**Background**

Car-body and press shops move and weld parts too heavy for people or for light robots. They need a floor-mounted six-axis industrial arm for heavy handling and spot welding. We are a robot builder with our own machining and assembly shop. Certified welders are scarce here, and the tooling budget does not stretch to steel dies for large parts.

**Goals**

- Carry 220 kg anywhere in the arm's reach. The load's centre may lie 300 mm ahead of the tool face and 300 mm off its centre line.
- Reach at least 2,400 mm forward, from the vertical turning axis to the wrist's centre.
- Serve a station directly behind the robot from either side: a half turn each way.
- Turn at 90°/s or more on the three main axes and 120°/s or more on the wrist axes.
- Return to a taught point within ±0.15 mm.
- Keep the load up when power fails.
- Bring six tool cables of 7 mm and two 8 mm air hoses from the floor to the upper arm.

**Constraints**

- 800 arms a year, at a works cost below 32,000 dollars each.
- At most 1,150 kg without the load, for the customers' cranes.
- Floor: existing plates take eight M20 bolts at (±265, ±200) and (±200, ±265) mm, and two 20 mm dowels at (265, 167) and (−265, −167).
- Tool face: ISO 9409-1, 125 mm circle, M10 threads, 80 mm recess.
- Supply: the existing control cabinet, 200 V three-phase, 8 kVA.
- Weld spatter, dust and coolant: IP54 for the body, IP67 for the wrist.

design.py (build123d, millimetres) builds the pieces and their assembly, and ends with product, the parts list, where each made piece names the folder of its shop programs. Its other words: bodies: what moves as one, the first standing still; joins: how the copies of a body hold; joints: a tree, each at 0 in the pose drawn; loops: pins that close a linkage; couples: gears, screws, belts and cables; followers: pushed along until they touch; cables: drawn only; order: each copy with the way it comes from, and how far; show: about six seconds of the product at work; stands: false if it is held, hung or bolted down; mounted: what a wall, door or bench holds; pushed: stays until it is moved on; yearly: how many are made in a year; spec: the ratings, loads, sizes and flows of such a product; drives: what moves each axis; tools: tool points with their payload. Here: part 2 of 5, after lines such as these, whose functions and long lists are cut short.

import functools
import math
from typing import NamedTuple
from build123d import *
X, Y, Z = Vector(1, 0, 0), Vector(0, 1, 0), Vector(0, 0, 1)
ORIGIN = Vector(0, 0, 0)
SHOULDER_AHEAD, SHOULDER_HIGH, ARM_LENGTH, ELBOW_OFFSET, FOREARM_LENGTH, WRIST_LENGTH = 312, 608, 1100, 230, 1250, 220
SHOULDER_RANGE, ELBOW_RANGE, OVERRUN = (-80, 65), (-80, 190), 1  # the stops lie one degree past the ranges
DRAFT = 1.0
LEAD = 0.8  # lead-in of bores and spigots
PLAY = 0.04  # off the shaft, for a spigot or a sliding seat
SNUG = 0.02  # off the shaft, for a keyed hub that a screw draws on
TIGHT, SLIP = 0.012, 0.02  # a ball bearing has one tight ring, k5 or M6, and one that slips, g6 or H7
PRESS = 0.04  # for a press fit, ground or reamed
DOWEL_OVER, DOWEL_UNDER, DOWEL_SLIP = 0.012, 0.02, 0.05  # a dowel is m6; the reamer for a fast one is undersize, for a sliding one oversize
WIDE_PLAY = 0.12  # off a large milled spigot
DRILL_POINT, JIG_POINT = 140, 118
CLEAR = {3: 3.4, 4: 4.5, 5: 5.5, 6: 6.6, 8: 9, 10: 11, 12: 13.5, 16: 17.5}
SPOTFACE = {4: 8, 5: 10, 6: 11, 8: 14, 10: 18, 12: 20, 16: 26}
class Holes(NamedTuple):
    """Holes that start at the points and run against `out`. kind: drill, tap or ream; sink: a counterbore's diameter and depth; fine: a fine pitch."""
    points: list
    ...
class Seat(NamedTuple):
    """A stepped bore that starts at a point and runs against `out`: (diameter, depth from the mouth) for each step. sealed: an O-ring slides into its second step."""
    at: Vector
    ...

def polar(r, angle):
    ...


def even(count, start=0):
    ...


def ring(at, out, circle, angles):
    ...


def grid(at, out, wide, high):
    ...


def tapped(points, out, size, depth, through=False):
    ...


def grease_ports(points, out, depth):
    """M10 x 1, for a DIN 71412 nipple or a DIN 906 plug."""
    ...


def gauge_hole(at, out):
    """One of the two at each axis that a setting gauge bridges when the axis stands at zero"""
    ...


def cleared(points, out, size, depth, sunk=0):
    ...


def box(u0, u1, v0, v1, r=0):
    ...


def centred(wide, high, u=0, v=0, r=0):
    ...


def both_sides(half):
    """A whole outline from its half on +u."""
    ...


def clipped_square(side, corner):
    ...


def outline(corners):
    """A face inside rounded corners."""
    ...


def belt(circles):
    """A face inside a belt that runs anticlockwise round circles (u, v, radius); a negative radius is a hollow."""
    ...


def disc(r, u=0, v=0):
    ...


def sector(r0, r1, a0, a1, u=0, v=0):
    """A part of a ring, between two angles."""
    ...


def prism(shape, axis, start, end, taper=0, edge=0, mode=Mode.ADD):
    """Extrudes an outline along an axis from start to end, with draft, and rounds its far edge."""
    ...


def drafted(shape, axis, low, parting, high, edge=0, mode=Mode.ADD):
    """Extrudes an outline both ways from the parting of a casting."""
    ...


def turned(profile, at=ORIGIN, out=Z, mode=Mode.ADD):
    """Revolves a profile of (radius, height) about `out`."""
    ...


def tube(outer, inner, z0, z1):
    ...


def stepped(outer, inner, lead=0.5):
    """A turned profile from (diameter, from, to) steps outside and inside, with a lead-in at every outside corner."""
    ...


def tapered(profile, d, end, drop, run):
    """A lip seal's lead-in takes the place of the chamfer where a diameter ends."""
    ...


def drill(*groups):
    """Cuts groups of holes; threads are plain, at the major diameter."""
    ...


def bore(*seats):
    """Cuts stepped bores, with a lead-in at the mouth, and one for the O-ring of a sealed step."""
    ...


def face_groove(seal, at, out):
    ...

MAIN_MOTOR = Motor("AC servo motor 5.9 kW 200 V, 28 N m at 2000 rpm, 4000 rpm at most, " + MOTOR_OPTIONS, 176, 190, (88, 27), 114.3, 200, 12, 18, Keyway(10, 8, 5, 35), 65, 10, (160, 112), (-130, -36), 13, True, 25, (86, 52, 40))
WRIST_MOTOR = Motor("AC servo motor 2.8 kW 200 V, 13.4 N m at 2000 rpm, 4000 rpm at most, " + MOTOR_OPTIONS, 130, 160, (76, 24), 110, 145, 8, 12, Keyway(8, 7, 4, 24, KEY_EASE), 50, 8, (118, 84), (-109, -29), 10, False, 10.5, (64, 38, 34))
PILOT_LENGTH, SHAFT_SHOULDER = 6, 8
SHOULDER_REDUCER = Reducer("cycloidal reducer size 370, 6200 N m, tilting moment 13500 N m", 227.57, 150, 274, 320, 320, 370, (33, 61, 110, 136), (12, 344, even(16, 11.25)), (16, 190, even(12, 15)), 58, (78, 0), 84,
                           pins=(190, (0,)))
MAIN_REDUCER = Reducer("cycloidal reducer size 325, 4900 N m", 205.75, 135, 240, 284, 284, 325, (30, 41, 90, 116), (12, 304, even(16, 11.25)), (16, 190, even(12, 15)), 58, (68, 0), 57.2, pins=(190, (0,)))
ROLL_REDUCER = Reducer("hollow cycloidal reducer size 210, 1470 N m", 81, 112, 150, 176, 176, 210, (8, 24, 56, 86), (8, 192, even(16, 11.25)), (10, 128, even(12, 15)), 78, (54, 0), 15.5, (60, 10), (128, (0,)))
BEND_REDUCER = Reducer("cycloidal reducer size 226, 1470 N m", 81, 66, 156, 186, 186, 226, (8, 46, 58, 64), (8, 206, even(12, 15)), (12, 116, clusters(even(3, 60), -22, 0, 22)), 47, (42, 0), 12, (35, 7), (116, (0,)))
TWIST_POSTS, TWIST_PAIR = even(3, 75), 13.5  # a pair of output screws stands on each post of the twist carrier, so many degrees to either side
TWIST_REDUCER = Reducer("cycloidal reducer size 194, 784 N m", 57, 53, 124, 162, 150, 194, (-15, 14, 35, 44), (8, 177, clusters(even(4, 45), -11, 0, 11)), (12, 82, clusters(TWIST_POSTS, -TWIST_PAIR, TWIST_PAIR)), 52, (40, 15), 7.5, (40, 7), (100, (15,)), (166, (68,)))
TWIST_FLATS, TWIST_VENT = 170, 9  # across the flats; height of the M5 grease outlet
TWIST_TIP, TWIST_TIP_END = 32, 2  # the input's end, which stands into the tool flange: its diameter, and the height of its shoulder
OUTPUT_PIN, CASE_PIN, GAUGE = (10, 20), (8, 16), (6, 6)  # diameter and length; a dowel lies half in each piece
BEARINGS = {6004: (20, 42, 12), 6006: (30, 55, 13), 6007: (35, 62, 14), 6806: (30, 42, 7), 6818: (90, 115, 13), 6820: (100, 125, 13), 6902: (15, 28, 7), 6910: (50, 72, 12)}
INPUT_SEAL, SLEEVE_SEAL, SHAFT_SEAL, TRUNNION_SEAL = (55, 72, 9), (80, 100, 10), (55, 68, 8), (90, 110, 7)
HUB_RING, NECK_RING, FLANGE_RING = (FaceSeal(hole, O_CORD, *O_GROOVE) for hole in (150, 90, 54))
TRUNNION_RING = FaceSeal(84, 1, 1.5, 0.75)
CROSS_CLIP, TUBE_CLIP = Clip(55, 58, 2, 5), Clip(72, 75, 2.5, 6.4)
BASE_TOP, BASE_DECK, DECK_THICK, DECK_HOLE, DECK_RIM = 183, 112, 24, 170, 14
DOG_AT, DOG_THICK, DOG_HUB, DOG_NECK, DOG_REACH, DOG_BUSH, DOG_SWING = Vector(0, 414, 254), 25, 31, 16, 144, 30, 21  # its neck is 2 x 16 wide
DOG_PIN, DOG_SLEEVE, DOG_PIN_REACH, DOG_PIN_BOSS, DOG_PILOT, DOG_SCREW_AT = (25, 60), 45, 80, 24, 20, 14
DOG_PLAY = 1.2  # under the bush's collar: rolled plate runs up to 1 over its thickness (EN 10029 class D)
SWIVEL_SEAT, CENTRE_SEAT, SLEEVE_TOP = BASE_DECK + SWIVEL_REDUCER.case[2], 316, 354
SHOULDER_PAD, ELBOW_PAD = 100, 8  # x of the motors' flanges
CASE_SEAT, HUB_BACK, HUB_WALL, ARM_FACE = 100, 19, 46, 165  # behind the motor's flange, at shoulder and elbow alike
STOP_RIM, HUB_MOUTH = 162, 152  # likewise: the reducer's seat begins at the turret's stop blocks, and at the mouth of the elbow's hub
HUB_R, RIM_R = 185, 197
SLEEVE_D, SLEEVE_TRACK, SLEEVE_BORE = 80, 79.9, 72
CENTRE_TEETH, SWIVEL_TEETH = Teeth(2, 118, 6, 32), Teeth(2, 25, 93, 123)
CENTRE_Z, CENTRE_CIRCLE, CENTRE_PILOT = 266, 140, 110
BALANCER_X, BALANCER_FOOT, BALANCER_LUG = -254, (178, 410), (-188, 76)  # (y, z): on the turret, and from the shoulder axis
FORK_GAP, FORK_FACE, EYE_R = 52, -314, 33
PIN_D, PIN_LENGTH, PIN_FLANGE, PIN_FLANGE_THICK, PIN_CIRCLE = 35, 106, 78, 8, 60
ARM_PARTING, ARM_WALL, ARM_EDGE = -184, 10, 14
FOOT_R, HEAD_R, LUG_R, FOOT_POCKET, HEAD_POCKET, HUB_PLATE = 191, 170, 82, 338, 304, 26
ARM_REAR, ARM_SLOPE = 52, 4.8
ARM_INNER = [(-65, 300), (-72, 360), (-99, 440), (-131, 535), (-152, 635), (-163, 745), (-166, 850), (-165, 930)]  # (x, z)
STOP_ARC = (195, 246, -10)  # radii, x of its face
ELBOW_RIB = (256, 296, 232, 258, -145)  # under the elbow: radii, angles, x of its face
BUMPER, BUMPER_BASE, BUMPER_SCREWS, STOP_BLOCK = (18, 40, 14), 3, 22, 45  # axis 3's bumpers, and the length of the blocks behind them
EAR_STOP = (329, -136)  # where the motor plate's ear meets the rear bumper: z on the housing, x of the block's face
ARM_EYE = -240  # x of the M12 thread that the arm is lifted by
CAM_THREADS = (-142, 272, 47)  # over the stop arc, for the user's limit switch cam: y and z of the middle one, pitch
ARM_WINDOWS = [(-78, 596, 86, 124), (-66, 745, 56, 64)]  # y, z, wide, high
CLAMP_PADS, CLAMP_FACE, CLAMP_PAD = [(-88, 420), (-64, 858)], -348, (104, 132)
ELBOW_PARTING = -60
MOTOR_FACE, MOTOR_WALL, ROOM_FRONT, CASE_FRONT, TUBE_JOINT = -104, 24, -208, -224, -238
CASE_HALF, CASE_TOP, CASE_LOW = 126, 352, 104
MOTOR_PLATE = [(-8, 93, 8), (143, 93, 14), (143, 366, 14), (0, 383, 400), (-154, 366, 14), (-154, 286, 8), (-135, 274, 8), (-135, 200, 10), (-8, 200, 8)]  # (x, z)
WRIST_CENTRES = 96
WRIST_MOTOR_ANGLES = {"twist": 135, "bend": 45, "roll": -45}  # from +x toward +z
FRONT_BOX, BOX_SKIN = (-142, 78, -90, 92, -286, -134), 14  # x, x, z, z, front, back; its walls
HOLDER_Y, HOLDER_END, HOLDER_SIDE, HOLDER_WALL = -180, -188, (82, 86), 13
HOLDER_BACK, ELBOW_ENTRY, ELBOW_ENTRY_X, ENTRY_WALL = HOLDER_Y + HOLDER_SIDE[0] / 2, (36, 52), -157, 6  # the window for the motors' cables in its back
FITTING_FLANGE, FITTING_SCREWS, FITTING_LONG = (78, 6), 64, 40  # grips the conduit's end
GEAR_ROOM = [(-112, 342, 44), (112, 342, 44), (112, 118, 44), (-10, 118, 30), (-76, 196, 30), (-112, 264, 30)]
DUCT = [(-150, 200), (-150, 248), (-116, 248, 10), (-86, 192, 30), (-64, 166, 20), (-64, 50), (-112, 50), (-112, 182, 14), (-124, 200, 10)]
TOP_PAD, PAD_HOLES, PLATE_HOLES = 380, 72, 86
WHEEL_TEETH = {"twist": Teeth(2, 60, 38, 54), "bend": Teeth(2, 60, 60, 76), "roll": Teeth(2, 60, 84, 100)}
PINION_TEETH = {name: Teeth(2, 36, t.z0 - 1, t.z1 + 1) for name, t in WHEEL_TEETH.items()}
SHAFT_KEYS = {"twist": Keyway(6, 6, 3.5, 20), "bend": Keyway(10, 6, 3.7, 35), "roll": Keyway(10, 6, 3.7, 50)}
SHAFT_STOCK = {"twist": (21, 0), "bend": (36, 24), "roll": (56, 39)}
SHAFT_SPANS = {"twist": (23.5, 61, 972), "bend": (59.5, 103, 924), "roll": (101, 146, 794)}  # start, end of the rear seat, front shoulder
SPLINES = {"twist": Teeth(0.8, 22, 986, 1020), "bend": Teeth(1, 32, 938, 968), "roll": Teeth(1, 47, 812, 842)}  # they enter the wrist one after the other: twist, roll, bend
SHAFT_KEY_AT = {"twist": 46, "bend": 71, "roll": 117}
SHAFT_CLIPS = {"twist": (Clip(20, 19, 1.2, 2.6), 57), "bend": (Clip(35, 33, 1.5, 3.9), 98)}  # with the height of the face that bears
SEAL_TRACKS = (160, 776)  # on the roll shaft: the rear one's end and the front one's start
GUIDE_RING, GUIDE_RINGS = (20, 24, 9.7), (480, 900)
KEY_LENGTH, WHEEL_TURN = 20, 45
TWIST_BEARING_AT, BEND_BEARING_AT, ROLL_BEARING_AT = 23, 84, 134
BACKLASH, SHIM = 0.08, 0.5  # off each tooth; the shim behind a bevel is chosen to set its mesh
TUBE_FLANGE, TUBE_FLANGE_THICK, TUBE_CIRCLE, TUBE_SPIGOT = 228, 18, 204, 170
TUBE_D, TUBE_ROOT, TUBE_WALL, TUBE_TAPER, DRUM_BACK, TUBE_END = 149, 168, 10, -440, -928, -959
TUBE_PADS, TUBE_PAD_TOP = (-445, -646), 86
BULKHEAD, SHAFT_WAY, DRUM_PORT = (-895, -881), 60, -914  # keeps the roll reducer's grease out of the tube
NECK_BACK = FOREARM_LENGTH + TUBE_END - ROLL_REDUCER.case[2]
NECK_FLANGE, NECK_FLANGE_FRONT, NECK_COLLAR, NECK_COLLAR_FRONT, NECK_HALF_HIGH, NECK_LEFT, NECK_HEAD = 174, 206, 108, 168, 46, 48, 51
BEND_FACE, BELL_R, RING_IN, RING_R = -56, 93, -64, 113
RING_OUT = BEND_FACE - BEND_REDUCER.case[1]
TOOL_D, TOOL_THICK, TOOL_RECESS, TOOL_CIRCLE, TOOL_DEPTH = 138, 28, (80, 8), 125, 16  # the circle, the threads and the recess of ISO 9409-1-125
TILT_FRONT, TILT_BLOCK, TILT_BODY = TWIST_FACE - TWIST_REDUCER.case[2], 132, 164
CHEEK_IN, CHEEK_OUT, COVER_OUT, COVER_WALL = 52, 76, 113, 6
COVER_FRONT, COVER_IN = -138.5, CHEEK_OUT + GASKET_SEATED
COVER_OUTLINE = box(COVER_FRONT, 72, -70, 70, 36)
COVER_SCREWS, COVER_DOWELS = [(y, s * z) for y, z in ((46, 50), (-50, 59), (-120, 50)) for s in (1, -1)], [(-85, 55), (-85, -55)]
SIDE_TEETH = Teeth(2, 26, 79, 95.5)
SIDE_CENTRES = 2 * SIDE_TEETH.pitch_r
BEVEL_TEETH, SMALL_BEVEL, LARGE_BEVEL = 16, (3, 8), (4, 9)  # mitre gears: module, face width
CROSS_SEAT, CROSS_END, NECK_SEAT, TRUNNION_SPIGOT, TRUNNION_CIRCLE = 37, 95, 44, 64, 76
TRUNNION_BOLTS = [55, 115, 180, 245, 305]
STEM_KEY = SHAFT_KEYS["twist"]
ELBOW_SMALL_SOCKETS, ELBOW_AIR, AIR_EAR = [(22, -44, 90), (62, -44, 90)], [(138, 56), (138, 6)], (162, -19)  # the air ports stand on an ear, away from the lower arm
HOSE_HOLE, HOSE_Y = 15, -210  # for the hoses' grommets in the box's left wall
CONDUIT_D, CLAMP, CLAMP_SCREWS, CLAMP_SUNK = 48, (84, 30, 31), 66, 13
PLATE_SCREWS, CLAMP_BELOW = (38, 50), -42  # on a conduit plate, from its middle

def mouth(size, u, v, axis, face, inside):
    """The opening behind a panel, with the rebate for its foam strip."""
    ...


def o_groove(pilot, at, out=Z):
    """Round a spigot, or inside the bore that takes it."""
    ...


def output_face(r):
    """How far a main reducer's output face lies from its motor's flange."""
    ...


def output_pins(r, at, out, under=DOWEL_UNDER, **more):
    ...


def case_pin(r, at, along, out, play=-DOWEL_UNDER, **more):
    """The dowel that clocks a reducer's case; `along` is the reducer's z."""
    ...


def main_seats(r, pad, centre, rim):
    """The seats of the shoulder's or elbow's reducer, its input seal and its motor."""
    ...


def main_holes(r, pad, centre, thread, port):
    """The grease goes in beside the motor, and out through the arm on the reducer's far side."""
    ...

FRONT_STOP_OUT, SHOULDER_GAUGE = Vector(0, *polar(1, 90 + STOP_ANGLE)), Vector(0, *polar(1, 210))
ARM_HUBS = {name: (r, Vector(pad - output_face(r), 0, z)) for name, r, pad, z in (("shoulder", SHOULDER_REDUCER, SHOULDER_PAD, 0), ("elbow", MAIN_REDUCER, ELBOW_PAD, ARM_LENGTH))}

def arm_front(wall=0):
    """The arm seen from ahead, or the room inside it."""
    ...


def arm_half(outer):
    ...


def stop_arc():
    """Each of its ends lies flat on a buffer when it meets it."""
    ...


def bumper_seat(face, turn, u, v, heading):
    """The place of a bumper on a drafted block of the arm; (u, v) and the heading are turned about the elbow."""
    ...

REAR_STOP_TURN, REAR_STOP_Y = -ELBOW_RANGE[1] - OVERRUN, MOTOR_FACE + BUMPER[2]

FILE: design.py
BUMPER_SEATS = [bumper_seat(ELBOW_RIB[4], ELBOW_RIB[2], sum(ELBOW_RIB[:2]) / 2, 0, -90), bumper_seat(EAR_STOP[1], REAR_STOP_TURN, REAR_STOP_Y, EAR_STOP[0], 180)]


@functools.cache
def arm_skin():
    with BuildPart() as arm:
        add([arm_half(True), arm_half(False)])
        turned([(0, 0), (LUG_R - 1, 0), (LUG_R - 45, 70), (0, 70)], Vector(ARM_PARTING, *BALANCER_LUG), X)
        prism(disc(HEAD_R - 14, 0, ARM_LENGTH), "x", ARM_PARTING, ELBOW_PAD - ARM_FACE, DRAFT)
        prism(stop_arc(), "x", SHOULDER_PAD - ARM_FACE - 12, STOP_ARC[2], DRAFT)
        prism(sector(*ELBOW_RIB[:4], 0, ARM_LENGTH), "x", ARM_PARTING, ELBOW_RIB[4], DRAFT)
        prism(Pos(0, ARM_LENGTH) * Rot(0, 0, REAR_STOP_TURN) * outline(centred(STOP_BLOCK, BUMPER[1] + 2, REAR_STOP_Y + STOP_BLOCK / 2, EAR_STOP[0])), "x", ARM_PARTING, EAR_STOP[1], DRAFT)
        for side in (1, -1):  # lugs for the zero marks
            prism(centred(30, 44, side * (HEAD_R + 2), ARM_LENGTH, 6), "x", ARM_PARTING, ARM_PARTING + 14, 2)
        prism([(-348, -70), (-232, HEAD_R + 20), (-348, HEAD_R + 20)], "z", ARM_LENGTH - 150, ARM_LENGTH + 190, mode=Mode.SUBTRACT)
        prism([(ARM_PARTING - 1, -20), (ARM_PARTING + 46, -FOOT_R - 2), (ARM_PARTING - 1, -FOOT_R - 2)], "y", -250, 250, mode=Mode.SUBTRACT)
        for y, z in CLAMP_PADS:
            prism(centred(*CLAMP_PAD, y, z, 10), "x", -316, CLAMP_FACE, 2)
        prism(disc(PIN_FLANGE / 2 + 6, *BALANCER_LUG), "x", -300, FORK_FACE, 2)
    return arm.part


@functools.cache
def arm_room():
    """The hubs' pockets, the fork's slot, and the hollow of the shank with its windows"""
    y, z = BALANCER_LUG
    inner, elbow = (at.X - HUB_PLATE for _, at in ARM_HUBS.values())
    with BuildPart() as shank:
        prism([(ARM_REAR - ARM_WALL - 3, 150), (ARM_REAR - ARM_WALL - 3, 1000), (-164, 1000), (-231, 205, 20), (-150, 150)], "x", -350, -60)
        prism(arm_front(ARM_WALL + 1), "y", -400, 400, mode=Mode.INTERSECT)
        prism(disc(HEAD_POCKET / 2 + ARM_WALL + 2, 0, ARM_LENGTH), "x", -360, -50, mode=Mode.SUBTRACT)
        prism(disc(FOOT_POCKET / 2 + ARM_WALL + 2), "x", -360, -50, mode=Mode.SUBTRACT)
        prism([(-160, 100), (-141, 190, 40), (-80, 250, 40), (60, 296), (60, 100)], "x", -360, ARM_PARTING + ARM_WALL + 2, mode=Mode.SUBTRACT)
        prism(disc(LUG_R + 44, y, z), "x", -360, -200, mode=Mode.SUBTRACT)
        for py, pz in CLAMP_PADS:
            prism(centred(CLAMP_PAD[0] - 4, CLAMP_PAD[1] - 4, py, pz, 10), "x", -360, CLAMP_FACE + 24, mode=Mode.SUBTRACT)
    with BuildPart() as room:
        add(shank.part)
        for wy, wz, wide, high in ARM_WINDOWS:
            prism(centred(wide, high, wy, wz, wide / 2 - 4), "x", -300, -352)
        prism(box(-92, -12, 190, 340, 20), "x", -290, -206)
        prism([(y - 50, z + 26, 25), (y + 14, z + 70, 25), (y + 112, z + 100), (y + 130, z - 110), (y - 50, z - 110)], "x", BALANCER_X - FORK_GAP / 2, BALANCER_X + FORK_GAP / 2)
        prism(disc(HEAD_POCKET / 2 + 2, 0, ARM_LENGTH), "x", -352, elbow, 1.5, 8)
        prism((disc(FOOT_POCKET / 2) - disc(LUG_R + 2, y, z)).face(), "x", ARM_PARTING - 1, inner)
        turned([(0, -8), (LUG_R - 14, -8, 6), (LUG_R - 54, 54, 8), (0, 54)], Vector(ARM_PARTING, y, z), X)  # the lug is hollow
        prism(belt([(y, z, 22), (y / 2, z / 2, 22)]), "x", ARM_PARTING + 6, ARM_PARTING + 46)
    return room.part


ARM_SEATS = {
    "shoulder": Seat(X * (SHOULDER_PAD - ARM_FACE), X, [(SHOULDER_REDUCER.nose + 4, output_face(SHOULDER_REDUCER) - ARM_FACE - SHOULDER_REDUCER.case[0] + 2), (SHOULDER_REDUCER.carrier, output_face(SHOULDER_REDUCER) - ARM_FACE)]),
    "elbow": Seat(Vector(ELBOW_PAD - ARM_FACE, 0, ARM_LENGTH), X, [(MAIN_REDUCER.carrier, output_face(MAIN_REDUCER) - ARM_FACE)]),
    "pin": Seat(Vector(FORK_FACE, *BALANCER_LUG), -X, [(PIN_D, PIN_LENGTH + 2), (PIN_D - 1, PIN_LENGTH + 4)]),
}
ARM_HOLES = {
    **{name: cleared(ring(at - X * HUB_PLATE, -X, *r.out_bolts[1:]), -X, 16, HUB_PLATE, 1) for name, (r, at) in ARM_HUBS.items()},
    **{f"{name} pin": output_pins(r, at, X, point=JIG_POINT) for name, (r, at) in ARM_HUBS.items()},
    "grease": grease_ports([at - X * HUB_PLATE for _, at in ARM_HUBS.values()], -X, HUB_PLATE),
    **{f"{name} bumper": tapped(ring(at, out, BUMPER_SCREWS, (90, 270)), out, 5, 12) for name, (at, out) in zip(("front", "rear"), BUMPER_SEATS)},
    "eye": tapped([Vector(ARM_EYE, 0, ARM_LENGTH + HEAD_R)], Z, 12, 20, True),
    "cam": tapped([Vector(ARM_INNER[0][0], CAM_THREADS[0] + k * CAM_THREADS[2], CAM_THREADS[1]) for k in (-1, 0, 1)], X, 8, ARM_WALL + 1, True),
    "shoulder gauge": gauge_hole(X * (SHOULDER_PAD - ARM_FACE - 20) + SHOULDER_GAUGE * (FOOT_R - 1), SHOULDER_GAUGE),
    "elbow gauge": gauge_hole(Vector(ARM_PARTING + 7, HEAD_R + 17, ARM_LENGTH), Y),
    "pin": tapped(ring(ARM_SEATS["pin"].at, -X, PIN_CIRCLE, even(4, 45)), -X, 6, 15),
    "plates": tapped([Vector(CLAMP_FACE, y + s * PLATE_SCREWS[0], z + t * PLATE_SCREWS[1]) for (y, z), t in zip(CLAMP_PADS, (1, -1)) for s in (1, -1)], -X, 6, 14),
    "clamps": tapped([Vector(CLAMP_FACE, y + s * CLAMP_SCREWS / 2, z + t * CLAMP_BELOW) for (y, z), t in zip(CLAMP_PADS, (1, -1)) for s in (1, -1)], -X, 6, 16),
}


def make_lower_arm():
    with BuildPart() as arm:
        add(arm_skin())
        add(arm_room(), mode=Mode.SUBTRACT)
        bore(*ARM_SEATS.values())
        for _, at in ARM_HUBS.values():
            face_groove(HUB_RING, at, X)
        drill(*ARM_HOLES.values())
    return arm.part


def wrist_motor_at(name):
    """A wrist motor's flange, from the elbow axis."""
    x, z = polar(WRIST_CENTRES, WRIST_MOTOR_ANGLES[name])
    return Vector(x, MOTOR_FACE, ELBOW_OFFSET + z)


PANEL_AT = Vector((FRONT_BOX[0] + FRONT_BOX[1]) / 2, FRONT_BOX[4], (FRONT_BOX[2] + FRONT_BOX[3]) / 2)
ELBOW_PANEL = (FRONT_BOX[1] - FRONT_BOX[0], FRONT_BOX[3] - FRONT_BOX[2])
ELBOW_PANEL_SCREWS, ELBOW_MOUTH = ((ELBOW_PANEL[0] - less, ELBOW_PANEL[1] - less) for less in (18, 50))

@functools.cache
def elbow_skin():
    x0, x1, z0, z1, front, back = FRONT_BOX
    rim, wall = ELBOW_PAD - HUB_MOUTH, ELBOW_PAD - HUB_BACK
    with BuildPart() as elbow:
        turned([(0, rim), (HUB_R - 1.5, rim), (HUB_R, ELBOW_PARTING), (HUB_R - 0.2, ELBOW_PARTING + 4, 6), (140, wall - 14, 20), (128, wall, 8), (0, wall)], out=X)
        prism(clipped_square(MAIN_MOTOR.side + 6, 16), "x", wall - 4, ELBOW_PAD, DRAFT)
        prism([(-CASE_HALF, CASE_LOW, 20), (CASE_HALF, CASE_LOW, 36), (CASE_HALF, CASE_TOP - 1, 40), (ELBOW_PARTING, CASE_TOP + 3), (-CASE_HALF, CASE_TOP + 1, 56)], "y", MOTOR_FACE - 10, CASE_FRONT)
        prism(MOTOR_PLATE, "y", MOTOR_FACE, MOTOR_FACE - MOTOR_WALL, edge=4)
        prism(disc(TUBE_FLANGE / 2, 0, ELBOW_OFFSET), "y", CASE_FRONT + 8, TUBE_JOINT)
        prism(box(x0, x1, z0, z1, 6), "y", back, front)
        prism(box(-120, x1 - 6, z1 - 10, CASE_LOW + 20, 4), "y", back - 4, CASE_FRONT + 4)
        prism(box(-48, 48, CASE_TOP - 20, TOP_PAD, 4), "y", CASE_FRONT + 1, CASE_FRONT + 23)
        prism(centred(42, 84, MOTOR_FACE - 25, ELBOW_OFFSET, 5), "x", CASE_HALF - 6, 156, DRAFT, 3)
        prism(centred(*HOLDER_SIDE, HOLDER_Y, ELBOW_OFFSET, 8), "x", 6 - CASE_HALF, HOLDER_END)
        lug = box(ELBOW_RIB[0] - 4, ELBOW_RIB[1] + 4, -BUMPER[2] - STOP_BLOCK, -BUMPER[2], 4)  # meets the front bumper
        prism(Rot(0, 0, ELBOW_RIB[2] + ELBOW_RANGE[0] - OVERRUN) * outline(lug), "x", 8 - CASE_HALF, ELBOW_PAD - ARM_FACE - 5)
    return elbow.part


@functools.cache
def elbow_room():
    """The gear case, the conduit's holder, the cable duct and the connector box"""
    x0, x1, z0, z1, front, back = FRONT_BOX
    with BuildPart() as room:
        prism(GEAR_ROOM, "y", MOTOR_FACE - MOTOR_WALL, ROOM_FRONT)
        prism(disc(29, 0, ELBOW_OFFSET), "y", MOTOR_FACE, MOTOR_FACE - TWIST_BEARING_AT - BEARINGS[6004][2], mode=Mode.SUBTRACT)
        prism(box(x0 + BOX_SKIN, x1 - BOX_SKIN, z0 + BOX_SKIN, z1 - BOX_SKIN, 12), "y", -196, front + BOX_SKIN)
        mouth(ELBOW_MOUTH, PANEL_AT.X, PANEL_AT.Z, "y", front, front + 15)
        prism(box(HOLDER_Y - 32, HOLDER_BACK - ENTRY_WALL, ELBOW_OFFSET - 34, ELBOW_OFFSET + 34, 18), "x", -CASE_HALF - 2, HOLDER_END + HOLDER_WALL)
        prism(centred(*ELBOW_ENTRY, ELBOW_ENTRY_X, ELBOW_OFFSET, 3), "y", HOLDER_Y, HOLDER_BACK + 1)
        prism(disc(CONDUIT_D / 2 + 2, HOLDER_Y, ELBOW_OFFSET), "x", -CASE_HALF - 10, HOLDER_END - 1)
        prism(DUCT, "y", HOLDER_Y + 10, ROOM_FRONT)
    return room.part


ELBOW_SEATS = {
    **main_seats(MAIN_REDUCER, ELBOW_PAD, ORIGIN, HUB_MOUTH),
    "tube": Seat(Vector(0, TUBE_JOINT, ELBOW_OFFSET), -Y, [(TUBE_SPIGOT, 10), (150, ROOM_FRONT - TUBE_JOINT + 1)]),
    "bearing": Seat(Vector(0, MOTOR_FACE - TWIST_BEARING_AT - BEARINGS[6004][2], ELBOW_OFFSET), -Y, [(BEARINGS[6004][1] + SLIP, BEARINGS[6004][2]), (34, 22)]),
    **{name: Seat(wrist_motor_at(name), Y, [(WRIST_MOTOR.pilot, PILOT_LENGTH + 2), (82, MOTOR_WALL + 1)]) for name in WRIST_MOTOR_ANGLES},
}
TUBE_BOLTS = even(12, 15)
ELBOW_HOLES = {
    **main_holes(MAIN_REDUCER, ELBOW_PAD, ORIGIN, 29, 0),
    "tube": tapped(ring(Vector(0, TUBE_JOINT, ELBOW_OFFSET), -Y, TUBE_CIRCLE, TUBE_BOLTS), -Y, 10, 23),
    "tube pin": Holes([Vector(TUBE_CIRCLE / 2, TUBE_JOINT, ELBOW_OFFSET)], -Y, CASE_PIN[0] - DOWEL_UNDER, CASE_PIN[1] / 2 + 1, "ream"),
    "fitting": tapped(grid(Vector(HOLDER_END, HOLDER_Y, ELBOW_OFFSET), -X, FITTING_SCREWS, FITTING_SCREWS), -X, 6, 12),
    "gauge": gauge_hole(Vector(ELBOW_PAD - HUB_MOUTH + 16, HUB_R - 1, 0), Y),
    "wrist motors": tapped([p for name in WRIST_MOTOR_ANGLES for p in ring(wrist_motor_at(name), Y, WRIST_MOTOR.circle, even(4, 45))], Y, 8, 16),
    "panel": tapped(grid(PANEL_AT, -Y, *ELBOW_PANEL_SCREWS), -Y, 6, 14),
    "pad": tapped([Vector(s * PAD_HOLES / 2, CASE_FRONT + 12, TOP_PAD) for s in (1, -1)], Z, 10, 16),
    "plate": tapped([Vector(s * PLATE_HOLES / 2, MOTOR_FACE - MOTOR_WALL / 2, TOP_PAD) for s in (1, -1)], Z, 8, 16),
    "case grease": grease_ports([Vector(CASE_HALF, -186, ELBOW_OFFSET + s * 28) for s in (1, -1)], X, 14),
    "hoses": Holes([Vector(FRONT_BOX[1], HOSE_Y, PANEL_AT.Z + v) for _, v in ELBOW_AIR], X, HOSE_HOLE, BOX_SKIN, through=True),
}


def make_elbow_housing():
    with BuildPart() as elbow:
        add(elbow_skin())
        add(elbow_room(), mode=Mode.SUBTRACT)
        bore(*ELBOW_SEATS.values())
        drill(*ELBOW_HOLES.values())
    return elbow.part


TUBE_BACK, TUBE_SEAT = TUBE_JOINT + 8, TUBE_JOINT - TUBE_FLANGE_THICK
TUBE_RING_AT, TUBE_CLIP_AT = TUBE_JOINT + 3.5, MOTOR_FACE - ROLL_BEARING_AT
TUBE_BEARING_DEEP = TUBE_BACK - TUBE_CLIP_AT + BEARINGS[6910][2]


@functools.cache
def tube_skin():
    drum, spigot = ROLL_REDUCER.flange / 2, (TUBE_SPIGOT - WIDE_PLAY) / 2
    with BuildPart() as forearm:
        turned([(0, TUBE_BACK), (spigot - LEAD, TUBE_BACK), (spigot, TUBE_BACK - LEAD), (spigot, TUBE_JOINT), (TUBE_FLANGE / 2, TUBE_JOINT), (TUBE_FLANGE / 2, TUBE_SEAT),
                (TUBE_ROOT / 2 + 7, TUBE_SEAT), (TUBE_ROOT / 2 + 7, TUBE_SEAT - 3), (TUBE_ROOT / 2, TUBE_SEAT - 11, 10), (TUBE_D / 2, TUBE_TAPER), (TUBE_D / 2, DRUM_BACK + 52, 40),
                (TUBE_D / 2 + 7, DRUM_BACK + 26, 20), (drum, DRUM_BACK, 5), (drum, TUBE_END), (0, TUBE_END)], out=Y)
        for y in TUBE_PADS:
            prism(centred(104, 30, 0, y, 10), "z", 45, TUBE_PAD_TOP, 2)
        drafted(box(6 - drum, drum - 6, DRUM_BACK - 4, DRUM_BACK + 24, 6), "z", -30, 0, 30, 3)
    return forearm.part


@functools.cache
def tube_room():
    r = TUBE_D / 2 - TUBE_WALL
    with BuildPart() as room:
        turned([(0, TUBE_SEAT - 7), (TUBE_ROOT / 2 - TUBE_WALL, TUBE_SEAT - 7, 8), (r, TUBE_TAPER), (r, DRUM_BACK + 44, 20), (79, DRUM_BACK + 14, 10), (80, TUBE_END - 1), (0, TUBE_END - 1)], out=Y)
        for y in TUBE_PADS:
            prism(centred(110, 26, 0, y, 4), "z", 53, TUBE_PAD_TOP, mode=Mode.SUBTRACT)
        prism(disc(TUBE_D / 2), "y", *BULKHEAD, mode=Mode.SUBTRACT)
    return room.part


TUBE_SEATS = {
    "bearing": Seat(Y * TUBE_BACK, Y, [(BEARINGS[6910][1] + SLIP, TUBE_BEARING_DEEP), (SHAFT_SEAL[1], TUBE_BEARING_DEEP + SHAFT_SEAL[2] + 1), (SHAFT_WAY, TUBE_BACK - TUBE_SEAT + 9)]),
    "seal": Seat(Y * BULKHEAD[0], -Y, [(SHAFT_SEAL[1], SHAFT_SEAL[2] + 1), (SHAFT_WAY, BULKHEAD[1] - BULKHEAD[0] + 1)]),
    "reducer": Seat(Y * TUBE_END, -Y, [(ROLL_REDUCER.pilot, ROLL_REDUCER.case[3] - ROLL_REDUCER.case[2] + 1)]),
}
TUBE_HOLES = {
    "flange": cleared(ring(Y * TUBE_JOINT, Y, TUBE_CIRCLE, TUBE_BOLTS), Y, 10, TUBE_FLANGE_THICK),
    "reducer": tapped(ring(Y * TUBE_END, -Y, *ROLL_REDUCER.case_bolts[1:]), -Y, 8, 20),
    "flange pin": Holes([Vector(TUBE_CIRCLE / 2, TUBE_JOINT, 0)], Y, CASE_PIN[0] + DOWEL_SLIP, TUBE_FLANGE_THICK, "ream", True),
    "reducer pin": case_pin(ROLL_REDUCER, Y * TUBE_END, Y, -Y),
    "gauge": gauge_hole(Vector(0, TUBE_END + 14, ROLL_REDUCER.flange / 2), Z),
    "pads": tapped([Vector(s * PAD_HOLES / 2, y, TUBE_PAD_TOP) for y in TUBE_PADS for s in (1, -1)], Z, 10, 16),
    "grease": grease_ports([Vector(ROLL_REDUCER.flange / 2 - 6, DRUM_PORT, 0)], X, 24),
}


def make_forearm_tube():
    with BuildPart() as forearm:
        add(tube_skin())
        add(tube_room(), mode=Mode.SUBTRACT)
        bore(*TUBE_SEATS.values())
        turned(tube(TUBE_CLIP.groove, 0, 0, TUBE_CLIP.slot), Y * TUBE_CLIP_AT, Y, Mode.SUBTRACT)
        o_groove(TUBE_SPIGOT, Y * TUBE_RING_AT, Y)
        drill(*TUBE_HOLES.values())
    return forearm.part


NECK_RIM, BELL_RIM, NECK_PORT = NECK_BACK + 6, BEND_FACE - 6, 186
BELL_GROOVE = (BEND_REDUCER.carrier, X * (BEND_FACE - 2.9), -X)
NECK_SPOT = NECK_COLLAR / 2 + 1  # the face under the screws' heads is cut in to this radius


@functools.cache
def neck_skin():
    h = NECK_HALF_HIGH
    with BuildPart() as neck:
        turned([(0, NECK_RIM), (NECK_FLANGE / 2, NECK_RIM), (NECK_FLANGE / 2, NECK_FLANGE_FRONT + 8), (NECK_FLANGE / 2 - 7, NECK_FLANGE_FRONT), (NECK_SPOT, NECK_FLANGE_FRONT),
                (NECK_SPOT, NECK_FLANGE_FRONT - 3), (NECK_COLLAR / 2, NECK_FLANGE_FRONT - 5), (NECK_COLLAR / 2, NECK_COLLAR_FRONT + 6), (h - 2, NECK_COLLAR_FRONT - 5), (0, NECK_COLLAR_FRONT - 5)], out=Y)
        prism(both_sides([(h - 18, -h, 6), (h - 0.5, 17 - h, 6), (h + 0.5, 0), (h - 0.5, h - 17, 6), (h - 18, h, 6)]), "y", 0, NECK_COLLAR_FRONT + 10)
        turned([(0, NECK_LEFT), (NECK_HEAD - 1, NECK_LEFT), (NECK_HEAD, -12), (NECK_HEAD + 7, -21), (BELL_R - 12, -23), (BELL_R, -36), (BELL_R, BELL_RIM), (0, BELL_RIM)], out=X)
    return neck.part


@functools.cache
def neck_room():
    with BuildPart() as room:
        turned([(0, 74), (33, 74), (38, 80), (38, 198), (33, 204), (0, 204)], out=Y)
        turned([(0, BELL_RIM - 1), (37, BELL_RIM - 1), (37, -16, 6), (28, -8), (28, NECK_LEFT + 1), (0, NECK_LEFT + 1)], out=X)
    return room.part


NECK_SEATS = {
    "roll": Seat(Y * NECK_RIM, Y, [(ROLL_REDUCER.carrier, NECK_RIM - NECK_BACK), (BEARINGS[6910][1] + SLIP, NECK_RIM - NECK_SEAT), (70, NECK_RIM - 18)]),
    "bend": Seat(X * BELL_RIM, -X, [(BEND_REDUCER.carrier, BEND_FACE - BELL_RIM)]),
    "trunnion": Seat(X * NECK_LEFT, X, [(TRUNNION_SPIGOT, 13)]),
}
NECK_HOLES = {
    "roll": cleared(ring(Y * NECK_BACK, Y, *ROLL_REDUCER.out_bolts[1:]), Y, 10, NECK_BACK - NECK_FLANGE_FRONT),
    "roll pins": output_pins(ROLL_REDUCER, Y * NECK_BACK, Y),
    "bend": tapped(ring(X * BEND_FACE, -X, *BEND_REDUCER.out_bolts[1:]), -X, 12, 21),
    "bend pins": output_pins(BEND_REDUCER, X * BEND_FACE, -X),
    "trunnion": tapped(ring(X * NECK_LEFT, X, TRUNNION_CIRCLE, TRUNNION_BOLTS), X, 6, 12),
    "grease": grease_ports([Vector(NECK_COLLAR / 2, NECK_PORT, 0)], X, 17),
    "roll gauge": gauge_hole(Vector(0, NECK_BACK - 11, NECK_FLANGE / 2), Z),
    "bend gauge": gauge_hole(Vector(BEND_FACE + 7, 0, BELL_R), Z),
}


def make_wrist_neck():
    with BuildPart() as neck:
        add(neck_skin())
        add(neck_room(), mode=Mode.SUBTRACT)
        bore(*NECK_SEATS.values())
        o_groove(*BELL_GROOVE)
        face_groove(NECK_RING, Y * NECK_BACK, Y)
        face_groove(TRUNNION_RING, X * NECK_LEFT, X)
        drill(*NECK_HOLES.values())
    return neck.part


def flatted(d, flats):
    """A round flange with four flats."""
    return (disc(d / 2) & outline(centred(flats, flats))).face()


SECOND_APEX = -Y * 2 * SIDE_CENTRES


@functools.cache
def tilt_skin():
    with BuildPart() as tilt:
        turned([(0, RING_IN), (RING_R, RING_IN, 4), (RING_R, RING_OUT), (0, RING_OUT)], out=X)
        prism([(RING_IN - 1, -60), (-92, -60), (-92, -108, 10), (-84, -TILT_BLOCK - 6), (RING_IN + 20, -TILT_BLOCK - 6), (RING_IN - 1, -108, 10)], "z", -TILT_BODY / 2 + 2, TILT_BODY / 2 - 2)
        prism(flatted(TWIST_REDUCER.flange, TWIST_FLATS + 2), "y", -TILT_BLOCK, -TILT_FRONT)
        turned([(0, 103), (36, 103), (TILT_BODY / 2 - 8, 126, 6), (TILT_BODY / 2, TILT_BLOCK + 1), (0, TILT_BLOCK + 1)], out=-Y)
        prism(box(COVER_FRONT - 0.5, 0, -RING_R, RING_R), "x", CHEEK_OUT, RING_R, mode=Mode.SUBTRACT)
        prism(COVER_OUTLINE, "x", CHEEK_IN, CHEEK_OUT)
        prism([(-TILT_BLOCK - 4, -69), (-54, 0, 33), (-TILT_BLOCK - 4, 69)], "x", -17, CHEEK_IN + 4)
    return tilt.part


@functools.cache
def tilt_room():
    with BuildPart() as room:
        prism(disc(28.5), "y", SECOND_APEX.Y - 6, -TILT_FRONT)
    return room.part


TILT_SEATS = {
    "bend": Seat(X * RING_OUT, -X, [(BEND_REDUCER.nose, RING_IN - RING_OUT + 1)]),
    "trunnion": Seat(X * CHEEK_OUT, X, [(BEARINGS[6818][1] + SLIP, BEARINGS[6818][2] + 2.5), (TRUNNION_SEAL[1], CHEEK_OUT - CHEEK_IN + 1)]),  # the ring stops short of its shoulder: the reducer locates the housing
    "cross": Seat(SECOND_APEX + X * CHEEK_OUT, X, [(BEARINGS[6006][1] - TIGHT, CHEEK_OUT - CROSS_SEAT), (52.5, CHEEK_OUT + 6)]),
    "twist": Seat(-Y * TILT_FRONT, -Y, [(TWIST_REDUCER.pilot, 10), (TWIST_REDUCER.carrier + 4, 19)]),
}
CLIP_AT = CROSS_SEAT + 2 * BEARINGS[6006][2]
TILT_HOLES = {
    "bend": tapped(ring(X * RING_OUT, -X, *BEND_REDUCER.case_bolts[1:]), -X, 8, 21),
    "twist": tapped(ring(-Y * TILT_FRONT, -Y, *TWIST_REDUCER.case_bolts[1:]), -Y, 8, 14.5),
    "bend pin": case_pin(BEND_REDUCER, X * RING_OUT, -X, -X),
    "twist pin": case_pin(TWIST_REDUCER, -Y * TILT_FRONT, Y, -Y),
    "bend gauge": gauge_hole(Vector((RING_IN + RING_OUT) / 2, 0, RING_R), Z),
    "twist gauge": gauge_hole(Vector(0, 12 - TILT_FRONT, TWIST_FLATS / 2 + 1), Z),  # its mate is a pin hole of the tool flange
    "cover": tapped([Vector(CHEEK_OUT, *p) for p in COVER_SCREWS], X, 6, 14),
    "dowels": Holes([Vector(CHEEK_OUT, *p) for p in COVER_DOWELS], X, 6, 12, "ream"),
}


def make_tilt_housing():
    with BuildPart() as tilt:
        add(tilt_skin())
        add(tilt_room(), mode=Mode.SUBTRACT)
        bore(*TILT_SEATS.values())
        turned(tube(CROSS_CLIP.groove, 0, CLIP_AT, CLIP_AT + CROSS_CLIP.slot), SECOND_APEX, X, Mode.SUBTRACT)
        drill(*TILT_HOLES.values())
    return tilt.part


# ======== Gears, shafts and other turned pieces: a profile about z, then teeth

def involute_half(module, count, r):
    """Half the angle of a tooth at radius r, for a pressure angle of 20 degrees."""
    inv = lambda a: math.tan(a) - a
    base = module * count / 2 * math.cos(math.radians(20))
    return (math.pi / 2 - BACKLASH / module) / count + inv(math.radians(20)) - inv(math.acos(min(base / r, 1)))


def cut_teeth(t):
    """Cuts the gaps of spur teeth, with the root that a hob leaves."""
    tip, depth = 0.38 * t.module, 0.87 * t.module
    offset = math.pi * t.module / 4 + BACKLASH / 2 - depth * math.tan(math.radians(20)) - tip / math.cos(math.radians(20))
    flank = []
    for lean in map(math.radians, (0, 25, 50, 70)):
        along, up = depth * math.tan(lean) + tip * math.sin(lean), t.pitch_r - depth - tip * math.cos(lean)
        flank.append((math.hypot(along, up), math.atan2(along, up) - (depth * math.tan(lean) - offset) / t.pitch_r))
    flank += [(r, math.pi / t.count - involute_half(t.module, t.count, r)) for r in (t.pitch_r + t.module * k for k in (-0.4, 0, 0.6, 1.2))]
    with BuildSketch(Plane.XY.offset(t.z0)) as gap:
        with BuildLine():
            left, right = (Spline([polar(r, s * math.degrees(a)) for r, a in flank]) for s in (1, -1))
            Line(left @ 0, right @ 0)
            Line(left @ 1, right @ 1)
        make_face()
    with BuildPart() as cutter:
        extrude(gap.sketch, t.z1 - t.z0, dir=Z)
    add([Rot(0, 0, a) * cutter.part for a in even(t.count, 180 / t.count)], mode=Mode.SUBTRACT)


def hub_keyway(key, z0, z1):
    prism(box(0, key.roof, -key.slot / 2, key.slot / 2), "z", z0, z1, mode=Mode.SUBTRACT)


def spline_bore(t):
    return math.ceil(t.module * (t.count - 1.4))


def spline_section(t):
    """The broach for the hub of an involute spline; the play comes off the shaft's teeth."""
    flank = [(r, math.degrees(involute_half(t.module, t.count, r) + 0.7 * BACKLASH / t.pitch_r)) for r in (spline_bore(t) / 2 - 0.2, *(t.pitch_r + k * t.module for k in (-0.3, 0.4, 1.25)))]
    return [tuple(round(c, 3) for c in polar(r, middle + side * a)) for middle in even(t.count) for side in (-1, 1) for r, a in flank[::-side]]


def hub_spline(t, z0, z1):
    prism(Face(Wire.make_polygon(spline_section(t))), "z", z0, z1, mode=Mode.SUBTRACT)


def keyseat(key, at):
    """P9: it grips its key."""
    with BuildSketch(Plane.YZ.offset(key.floor)) as slot:
        with Locations((0, at)):
            SlotOverall(KEY_LENGTH - SNUG, key.width - SNUG, rotation=90)
    extrude(slot.sketch, key.height, dir=X, mode=Mode.SUBTRACT)


def spur_gear(profile, teeth, key=None, holes=(), keyed=None):
    with BuildPart() as gear:
        turned(profile)
        cut_teeth(teeth)
        if key:
            hub_keyway(key, *(keyed or (min(z for _, z in profile), max(z for _, z in profile))))
        drill(*holes)
    return gear.part


def toothed(t):
    return 2 * t.tip_r, t.z0, t.z1


CENTRE_GEAR = stepped([(164, 0, CENTRE_TEETH.z0), toothed(CENTRE_TEETH), (108, CENTRE_TEETH.z1, CENTRE_SEAT - CENTRE_Z), (BEARINGS[6820][0] + TIGHT, CENTRE_SEAT - CENTRE_Z, CENTRE_SEAT - CENTRE_Z + 13)],
                      [(CENTRE_PILOT, 0, 6), (SLEEVE_D + 8, 6, CENTRE_SEAT - CENTRE_Z + 13)])
CENTRE_HOLES = cleared(ring(Z * CENTRE_TEETH.z1, Z, CENTRE_CIRCLE, even(8, 22.5)), Z, 8, CENTRE_TEETH.z1, 9)
SWIVEL_RELIEF = (43, 72, SWIVEL_TEETH.z0)  # where the hob runs out
SWIVEL_PINION = stepped([(INPUT_SEAL[0], SHAFT_SHOULDER + 1, SWIVEL_RELIEF[1]), (2 * SWIVEL_TEETH.tip_r, SWIVEL_RELIEF[1], SWIVEL_TEETH.z1)], [(MAIN_MOTOR.key.shaft, SHAFT_SHOULDER + 1, MAIN_MOTOR.reach), (CLEAR[10], MAIN_MOTOR.reach, SWIVEL_TEETH.z1)])
SWIVEL_KEYED = (SHAFT_SHOULDER + 1, MAIN_MOTOR.reach - 5)  # the keyway is blind: a slotting tool cuts it
WASHER_AT = WRIST_MOTOR.reach + 0.5


def wrist_pinion(name):
    t = PINION_TEETH[name]
    return stepped([(44, SHAFT_SHOULDER, t.z0), toothed(t)], [(WRIST_MOTOR.key.shaft, SHAFT_SHOULDER, WASHER_AT), (33, WASHER_AT, t.z1)])


SHAFT_SEATS = {name: key.shaft + (-SLIP if name == "bend" else TIGHT) for name, key in SHAFT_KEYS.items()}
WHEEL_BORES = {name: d - (SNUG + TIGHT if name == "twist" else PRESS + TIGHT) for name, d in SHAFT_SEATS.items()}
WHEELS = {
    "twist": stepped([(26, TWIST_BEARING_AT + 12, WHEEL_TEETH["twist"].z0), toothed(WHEEL_TEETH["twist"]), (40, WHEEL_TEETH["twist"].z1, SHAFT_CLIPS["twist"][1])],
                     [(WHEEL_BORES["twist"], TWIST_BEARING_AT + 12, SHAFT_CLIPS["twist"][1])]),
    "bend": stepped([toothed(WHEEL_TEETH["bend"]), (56, WHEEL_TEETH["bend"].z1, BEND_BEARING_AT - 2), (43, BEND_BEARING_AT - 2, BEND_BEARING_AT)], [(WHEEL_BORES["bend"], WHEEL_TEETH["bend"].z0, BEND_BEARING_AT)]),
    "roll": stepped([toothed(WHEEL_TEETH["roll"]), (68, WHEEL_TEETH["roll"].z1, ROLL_BEARING_AT - 5), (58, ROLL_BEARING_AT - 5, ROLL_BEARING_AT)],
                    [(BEARINGS[6007][1] - TIGHT, BEND_BEARING_AT, BEND_BEARING_AT + 14), (57, BEND_BEARING_AT + 14, SHAFT_SPANS["roll"][0]), (WHEEL_BORES["roll"], SHAFT_SPANS["roll"][0], ROLL_BEARING_AT)]),
}
SIDE_GEAR = stepped([(37, CLIP_AT, SIDE_TEETH.z0), toothed(SIDE_TEETH)], [(STEM_KEY.shaft, CLIP_AT, SIDE_TEETH.z1)])
IDLER_SEAT, IDLER_TIP = SIDE_TEETH.z1 - 2 * BEARINGS[6902][2], 13
IDLER_GEAR = stepped([toothed(SIDE_TEETH)], [(24, SIDE_TEETH.z0, IDLER_SEAT), (BEARINGS[6902][1] - TIGHT, IDLER_SEAT, SIDE_TEETH.z1)])
IDLER_PIN = stepped([(19, IDLER_SEAT - 2, IDLER_SEAT), (BEARINGS[6902][0] - SLIP, IDLER_SEAT, SIDE_TEETH.z1 - 0.5), (IDLER_TIP + PRESS, SIDE_TEETH.z1 - 0.5, COVER_OUT - 5)], [])


def make_centre_gear():
    return spur_gear(CENTRE_GEAR, CENTRE_TEETH, holes=[CENTRE_HOLES])


def make_swivel_pinion():
    with BuildPart() as pinion:
        add(spur_gear(SWIVEL_PINION, SWIVEL_TEETH, MAIN_MOTOR.key, keyed=SWIVEL_KEYED))
        turned(tube(INPUT_SEAL[0] + 2, *SWIVEL_RELIEF), mode=Mode.SUBTRACT)
    return pinion.part


def make_roll_pinion():
    return spur_gear(wrist_pinion("roll"), PINION_TEETH["roll"], WRIST_MOTOR.key)


def make_bend_pinion():
    return spur_gear(wrist_pinion("bend"), PINION_TEETH["bend"], WRIST_MOTOR.key)


def make_twist_pinion():
    return spur_gear(wrist_pinion("twist"), PINION_TEETH["twist"], WRIST_MOTOR.key)


def make_roll_wheel():
    return spur_gear(WHEELS["roll"], WHEEL_TEETH["roll"], SHAFT_KEYS["roll"])


def make_bend_wheel():
    return spur_gear(WHEELS["bend"], WHEEL_TEETH["bend"], SHAFT_KEYS["bend"])


def make_twist_wheel():
    return spur_gear(WHEELS["twist"], WHEEL_TEETH["twist"], SHAFT_KEYS["twist"])


def make_side_gear():
    return spur_gear(SIDE_GEAR, SIDE_TEETH, STEM_KEY)


def make_idler_gear():
    return spur_gear(IDLER_GEAR, SIDE_TEETH)


def mitre_point(size, height, scale=1.0):
    """(r, z) on the back cone of a mitre gear, so many modules above the pitch cone; the apex is the origin."""
    pitch, lift = size[0] * BEVEL_TEETH / 2, height * size[0] * math.sqrt(0.5)
    return round(scale * (pitch + lift), 2), round(scale * (pitch - lift), 2)


def mitre_toe(size):
    return 1 - size[1] / (size[0] * BEVEL_TEETH * math.sqrt(0.5))


def mitre_blank(size, outer, inner):
    """A mitre gear's profile, with a hub and stem of (diameter, to) steps and a bore likewise."""
    front, back = mitre_point(size, -1.6, mitre_toe(size)), mitre_point(size, -1.6)
    chain = lambda steps, z: [(d, z0, z1) for (d, z1), z0 in zip(steps, [z, *(s[1] for s in steps)])]
    stem = stepped([(2 * back[0], front[1], back[1]), *chain(outer, back[1])], chain(inner, front[1]))
    rest = [p for p in stem if p[0] < back[0] - 0.6 or p[1] > back[1]] if outer[0][0] / 2 < back[0] else [p for p in stem if p[0] < front[0] or p[1] > back[1]]
    return [front, mitre_point(size, 0.8, mitre_toe(size)), mitre_point(size, 0.8), back, *rest]


def mitre_flank(size):
    """One flank of the gap that lies on +x, from its root's middle up, in the plane square to the pitch cone at the heel."""
    module, virtual, cone = size[0], BEVEL_TEETH * math.sqrt(2), size[0] * BEVEL_TEETH * math.sqrt(0.5)
    points = []
    for height in (-1.2, -0.66, -0.35, 0, 0.45, 0.95):
        angle = 0 if height < -1 else math.sqrt(2) * (math.pi / virtual - involute_half(module, virtual, cone + height * module))
        r, z = mitre_point(size, height)
        p = Vector(r * math.cos(angle), r * math.sin(angle), z)
        points.append(p * (cone / p.dot(Vector(1, 0, 1).normalized())))
    return points


def mitre_gap(size, scale=1.0):
    root, *flank = [p * scale for p in mitre_flank(size)]
    other = [Vector(p.X, -p.Y, p.Z) for p in flank]
    with BuildLine() as gap:
        Spline(flank)
        ThreePointArc(flank[0], root, other[0])
        Spline(other)
        Line(flank[-1], other[-1])
    return Face(gap.wire())


def mitre_gear(size, profile, spline=None, seat=None, holes=()):
    with BuildPart() as cutter:
        loft([mitre_gap(size, mitre_toe(size) - 0.04), mitre_gap(size, 1.03)], ruled=True)
    with BuildPart() as gear:
        turned(profile)
        add([Rot(0, 0, a) * cutter.part for a in even(BEVEL_TEETH, 180 / BEVEL_TEETH)], mode=Mode.SUBTRACT)
        if seat:
            keyseat(STEM_KEY, seat)
        else:
            hub_spline(spline, 0, max(z for _, z in profile))
        drill(*holes)
    return gear.part

TWIST_SEAT, BEND_STEM, CROSS_KEY_AT, BEND_KEY_AT = 30, 112, 81, 96
WRIST_HEIGHT = FOREARM_LENGTH + MOTOR_FACE  # of the wrist's centre, along the shafts
HUB_STARTS = {name: WRIST_HEIGHT - SPLINES[name].z1 - 2 for name in ("twist", "bend")}
HUB_ENDS = {"twist": WRIST_HEIGHT - SHAFT_SPANS["twist"][2] - 0.5, "bend": WRIST_HEIGHT - SPLINES["bend"].z0 + 2}  # the twist bevel's end stops its shaft
BEND_BEVEL = mitre_blank(LARGE_BEVEL, [(54, NECK_SEAT - SHIM), (BEARINGS[6910][0] + TIGHT, NECK_SEAT + 26), (44, HUB_ENDS["bend"])], [(BEARINGS[6806][1] + SLIP, TWIST_SEAT + 14), (spline_bore(SPLINES["bend"]), HUB_ENDS["bend"])])
TWIST_BEVEL = mitre_blank(SMALL_BEVEL, [(33.5, TWIST_SEAT - SHIM), (BEARINGS[6806][0] + TIGHT, TWIST_SEAT + 16), (29, HUB_ENDS["twist"])], [(spline_bore(SPLINES["twist"]), HUB_ENDS["twist"])])
HUB_RELIEFS = {name: Holes([ORIGIN], -Z, d, HUB_STARTS[name], point=180) for name, d in (("bend", 36), ("twist", 21))}  # from the apex up to the spline
BEND_GEAR = mitre_blank(LARGE_BEVEL, [(36, NECK_SEAT - SHIM), (STEM_KEY.shaft - SNUG, BEND_STEM)], [])
CROSS_BEVEL = mitre_blank(SMALL_BEVEL, [(37, CROSS_SEAT - SHIM), (BEARINGS[6006][0] - SLIP, CLIP_AT - 0.5), (STEM_KEY.shaft - SNUG, CROSS_END)], [])
BEND_GEAR_HOLE, CROSS_HOLE, TWIST_SHAFT_HOLE = tapped([Z * BEND_STEM], Z, 8, 16), tapped([Z * CROSS_END], Z, 8, 16), tapped([Z * SHAFT_SPANS["twist"][0]], -Z, 8, 16)


def make_bend_bevel():
    return mitre_gear(LARGE_BEVEL, BEND_BEVEL, SPLINES["bend"], holes=[HUB_RELIEFS["bend"]])


def make_twist_bevel():
    return mitre_gear(SMALL_BEVEL, TWIST_BEVEL, SPLINES["twist"], holes=[HUB_RELIEFS["twist"]])


def make_bend_gear():
    return mitre_gear(LARGE_BEVEL, BEND_GEAR, seat=BEND_KEY_AT, holes=[BEND_GEAR_HOLE])


def make_cross_bevel():
    return mitre_gear(SMALL_BEVEL, CROSS_BEVEL, seat=CROSS_KEY_AT, holes=[CROSS_HOLE])


def shaft_profile(name):
    """The rear seat is ground and pressed into its wheel; the spline at the front slides into the wrist. The roll shaft has two seal tracks."""
    (start, rear, front), (stock, hollow), t = SHAFT_SPANS[name], SHAFT_STOCK[name], SPLINES[name]
    middle = [(SHAFT_SEAL[0], rear, SEAL_TRACKS[0]), (stock, *SEAL_TRACKS), (SHAFT_SEAL[0], SEAL_TRACKS[1], front)] if name == "roll" else [(stock, rear, front)]
    return stepped([(SHAFT_SEATS[name], start, rear), *middle, (2 * t.tip_r, front, t.z1)], [(hollow, start, t.z1)] if hollow else [], 0.5 if hollow else 0.3)


def shaft_grooves(name):
    """(diameter, from, to) of the relief where the hob runs out, and of the circlip's groove."""
    t = SPLINES[name]
    return [(math.floor(2 * t.pitch_r - 2.6 * t.module), SHAFT_SPANS[name][2], t.z0), *((c.groove, at, at + c.slot) for key, (c, at) in SHAFT_CLIPS.items() if key == name)]


GUIDE_GROOVES = [(GUIDE_RING[0], at - 0.15, at + GUIDE_RING[2] + 0.15) for at in GUIDE_RINGS]


def drive_shaft(name, grooves=(), holes=()):
    with BuildPart() as shaft:
        turned(shaft_profile(name))
        for groove in [*shaft_grooves(name), *grooves]:
            turned(tube(SHAFT_STOCK[name][0] + 2, *groove), mode=Mode.SUBTRACT)
        cut_teeth(SPLINES[name])
        keyseat(SHAFT_KEYS[name], SHAFT_KEY_AT[name])
        drill(*holes)
    return shaft.part


def make_roll_shaft():
    return drive_shaft("roll")


def make_bend_shaft():
    return drive_shaft("bend")


def make_twist_shaft():
    return drive_shaft("twist", GUIDE_GROOVES, [TWIST_SHAFT_HOLE])


def turned_piece(profile, *holes):
    with BuildPart() as piece:
        turned(profile)
        drill(*holes)
    return piece.part


SLEEVE_LENGTH = SLEEVE_TOP - BASE_DECK
SLEEVE = tapered(stepped([(90, -6, 0), (SLEEVE_D + 2 * PRESS, 0, 60), (SLEEVE_TRACK, 60, SLEEVE_LENGTH)], [(SLEEVE_BORE, -6, SLEEVE_LENGTH)], 1), SLEEVE_TRACK, SLEEVE_LENGTH, 2.2, -6)
SPACER = (71, 65, NECK_BACK - NECK_SEAT - 2 * BEARINGS[6910][2])
SPACER_PROFILE = stepped([(SPACER[0], 0, SPACER[2])], [(SPACER[1], 0, SPACER[2])])
SPACER_HOLES = [Holes([Vector(s * SPACER[0] / 2, 0, NECK_PORT - NECK_BACK + SPACER[2])], X * s, 8, 4, through=True) for s in (1, -1)]  # let the grease in
TRUNNION_END = CHEEK_OUT + 1
TRUNNION = tapered(stepped([(TRUNNION_SPIGOT - PLAY, CROSS_SEAT - 0.5, NECK_LEFT), (BEARINGS[6818][0] + TIGHT, NECK_LEFT, CHEEK_OUT - 2), (96, CHEEK_OUT - 2, TRUNNION_END)],
                           [(BEARINGS[6006][1] - TIGHT, CROSS_SEAT - 0.5, CLIP_AT), (47, CLIP_AT, TRUNNION_END)]), BEARINGS[6818][0] + TIGHT, NECK_LEFT, 1.6, 4.4)
TRUNNION_HOLES = cleared(ring(Z * TRUNNION_END, Z, TRUNNION_CIRCLE, TRUNNION_BOLTS), Z, 6, TRUNNION_END - NECK_LEFT, 13)
HUB_COVER_AT, HUB_COVER_RIM, HUB_COVER_TOP = BEND_FACE - BEND_REDUCER.case[2], 14, 22
HUB_COVER = [(BEND_REDUCER.pilot / 2 + 0.5, 0), (RING_R - 0.5, 0), (RING_R, 0.5), (RING_R, HUB_COVER_RIM - 2), (RING_R - 2, HUB_COVER_RIM), (94, HUB_COVER_RIM), (82, HUB_COVER_TOP - 2),
             (21, HUB_COVER_TOP - 2), (19, HUB_COVER_TOP), (0, HUB_COVER_TOP), (0, 13), (72, 13), (78, 7), (BEND_REDUCER.pilot / 2, 7), (BEND_REDUCER.pilot / 2, 0.5)]
HUB_COVER_SCREWS = (BEND_REDUCER.case_bolts[1], even(4, 30))
HUB_COVER_HOLES = [cleared(ring(Z * HUB_COVER_RIM, Z, *HUB_COVER_SCREWS), Z, 5, HUB_COVER_RIM, 6), grease_ports([Z * HUB_COVER_TOP], Z, 9)]
HEAD_POCKETS = Holes(ring(ORIGIN, -Z, *BEND_REDUCER.case_bolts[1:]), -Z, SPOTFACE[8], 9, point=180)  # the reducer's screws bear on its steel case, under the cover
TOOL_FLOOR = TOOL_THICK - TOOL_RECESS[1]
TOOL_FLANGE = stepped([(TOOL_D, -4, TOOL_THICK)], [(TWIST_REDUCER.carrier, -4, 0), (TWIST_TIP + 2, 0, 15.5), (0, 15.5, TOOL_FLOOR - 1.5), (32, TOOL_FLOOR - 1.5, TOOL_FLOOR), (TOOL_RECESS[0], TOOL_FLOOR, TOOL_THICK)], LEAD)
TOOL_ANGLES = [a for a in even(12) if a % 180]
# Each of the three pockets takes two screws, their heads level with the recess's floor. They are tightened crosswise to 145 N m, on degreased faces
TOOL_POCKET, TOOL_POCKET_CIRCLE, TOOL_GRIP = 39, 78, TOOL_FLOOR - TWIST_REDUCER.out_bolts[0]
TOOL_POCKETS = Holes(ring(Z * TOOL_THICK, Z, TOOL_POCKET_CIRCLE, [-a for a in TWIST_POSTS]), Z, TOOL_POCKET, TOOL_THICK - TOOL_GRIP, point=180)
TOOL_HOLES = [tapped(ring(Z * TOOL_THICK, Z, TOOL_CIRCLE, TOOL_ANGLES), Z, 10, TOOL_DEPTH), Holes(ring(Z * TOOL_THICK, Z, TOOL_CIRCLE, [0, 180]), Z, 10, TOOL_DEPTH, "ream"),
              cleared(ring(Z * TOOL_GRIP, Z, TWIST_REDUCER.out_bolts[1], [-a for a in TWIST_REDUCER.out_bolts[2]]), Z, 12, TOOL_GRIP)]
TOOL_PINS = output_pins(TWIST_REDUCER, ORIGIN, -Z)
PIN = stepped([(PIN_D - PLAY, -PIN_LENGTH, 0), (PIN_FLANGE, 0, PIN_FLANGE_THICK)], [], 1)
PIN_HOLES = cleared(ring(Z * PIN_FLANGE_THICK, Z, PIN_CIRCLE, even(4, 45)), Z, 6, PIN_FLANGE_THICK)
PULLER_HOLE = tapped([Z * PIN_FLANGE_THICK], Z, 12, 18)
BUSH = stepped([(DOG_BUSH - 0.1, -DOG_PILOT, DOG_THICK + DOG_PLAY), (DOG_BUSH + 12, DOG_THICK + DOG_PLAY, DOG_THICK + 4)], [(CLEAR[12], -DOG_PILOT, DOG_SCREW_AT), (SPOTFACE[12], DOG_SCREW_AT, DOG_THICK + 4)])


def make_cable_sleeve():
    return turned_piece(SLEEVE)


def make_bearing_spacer():
    return turned_piece(SPACER_PROFILE, *SPACER_HOLES)


def make_trunnion():
    return turned_piece(TRUNNION, TRUNNION_HOLES)


def make_idler_pin():
    return turned_piece(IDLER_PIN)


def make_hub_cover():
    return turned_piece(HUB_COVER, *HUB_COVER_HOLES, HEAD_POCKETS)


def make_tool_flange():
    with BuildPart() as flange:
        turned(TOOL_FLANGE)
        face_groove(FLANGE_RING, ORIGIN, -Z)
        drill(TOOL_POCKETS, *TOOL_HOLES, TOOL_PINS)
    return flange.part


def make_balancer_pin():
    return turned_piece(PIN, PIN_HOLES, PULLER_HOLE)


def make_dog_bush():
    return turned_piece(BUSH)


# ======== Milled, laser-cut and die-cut pieces

COVER_POCKET = [(-134, -32, 30), (-60, -36), (-24, -52, 30), (52, -52, 48), (52, 52, 48), (-24, 52, 30), (-60, 36), (-134, 32, 30)]
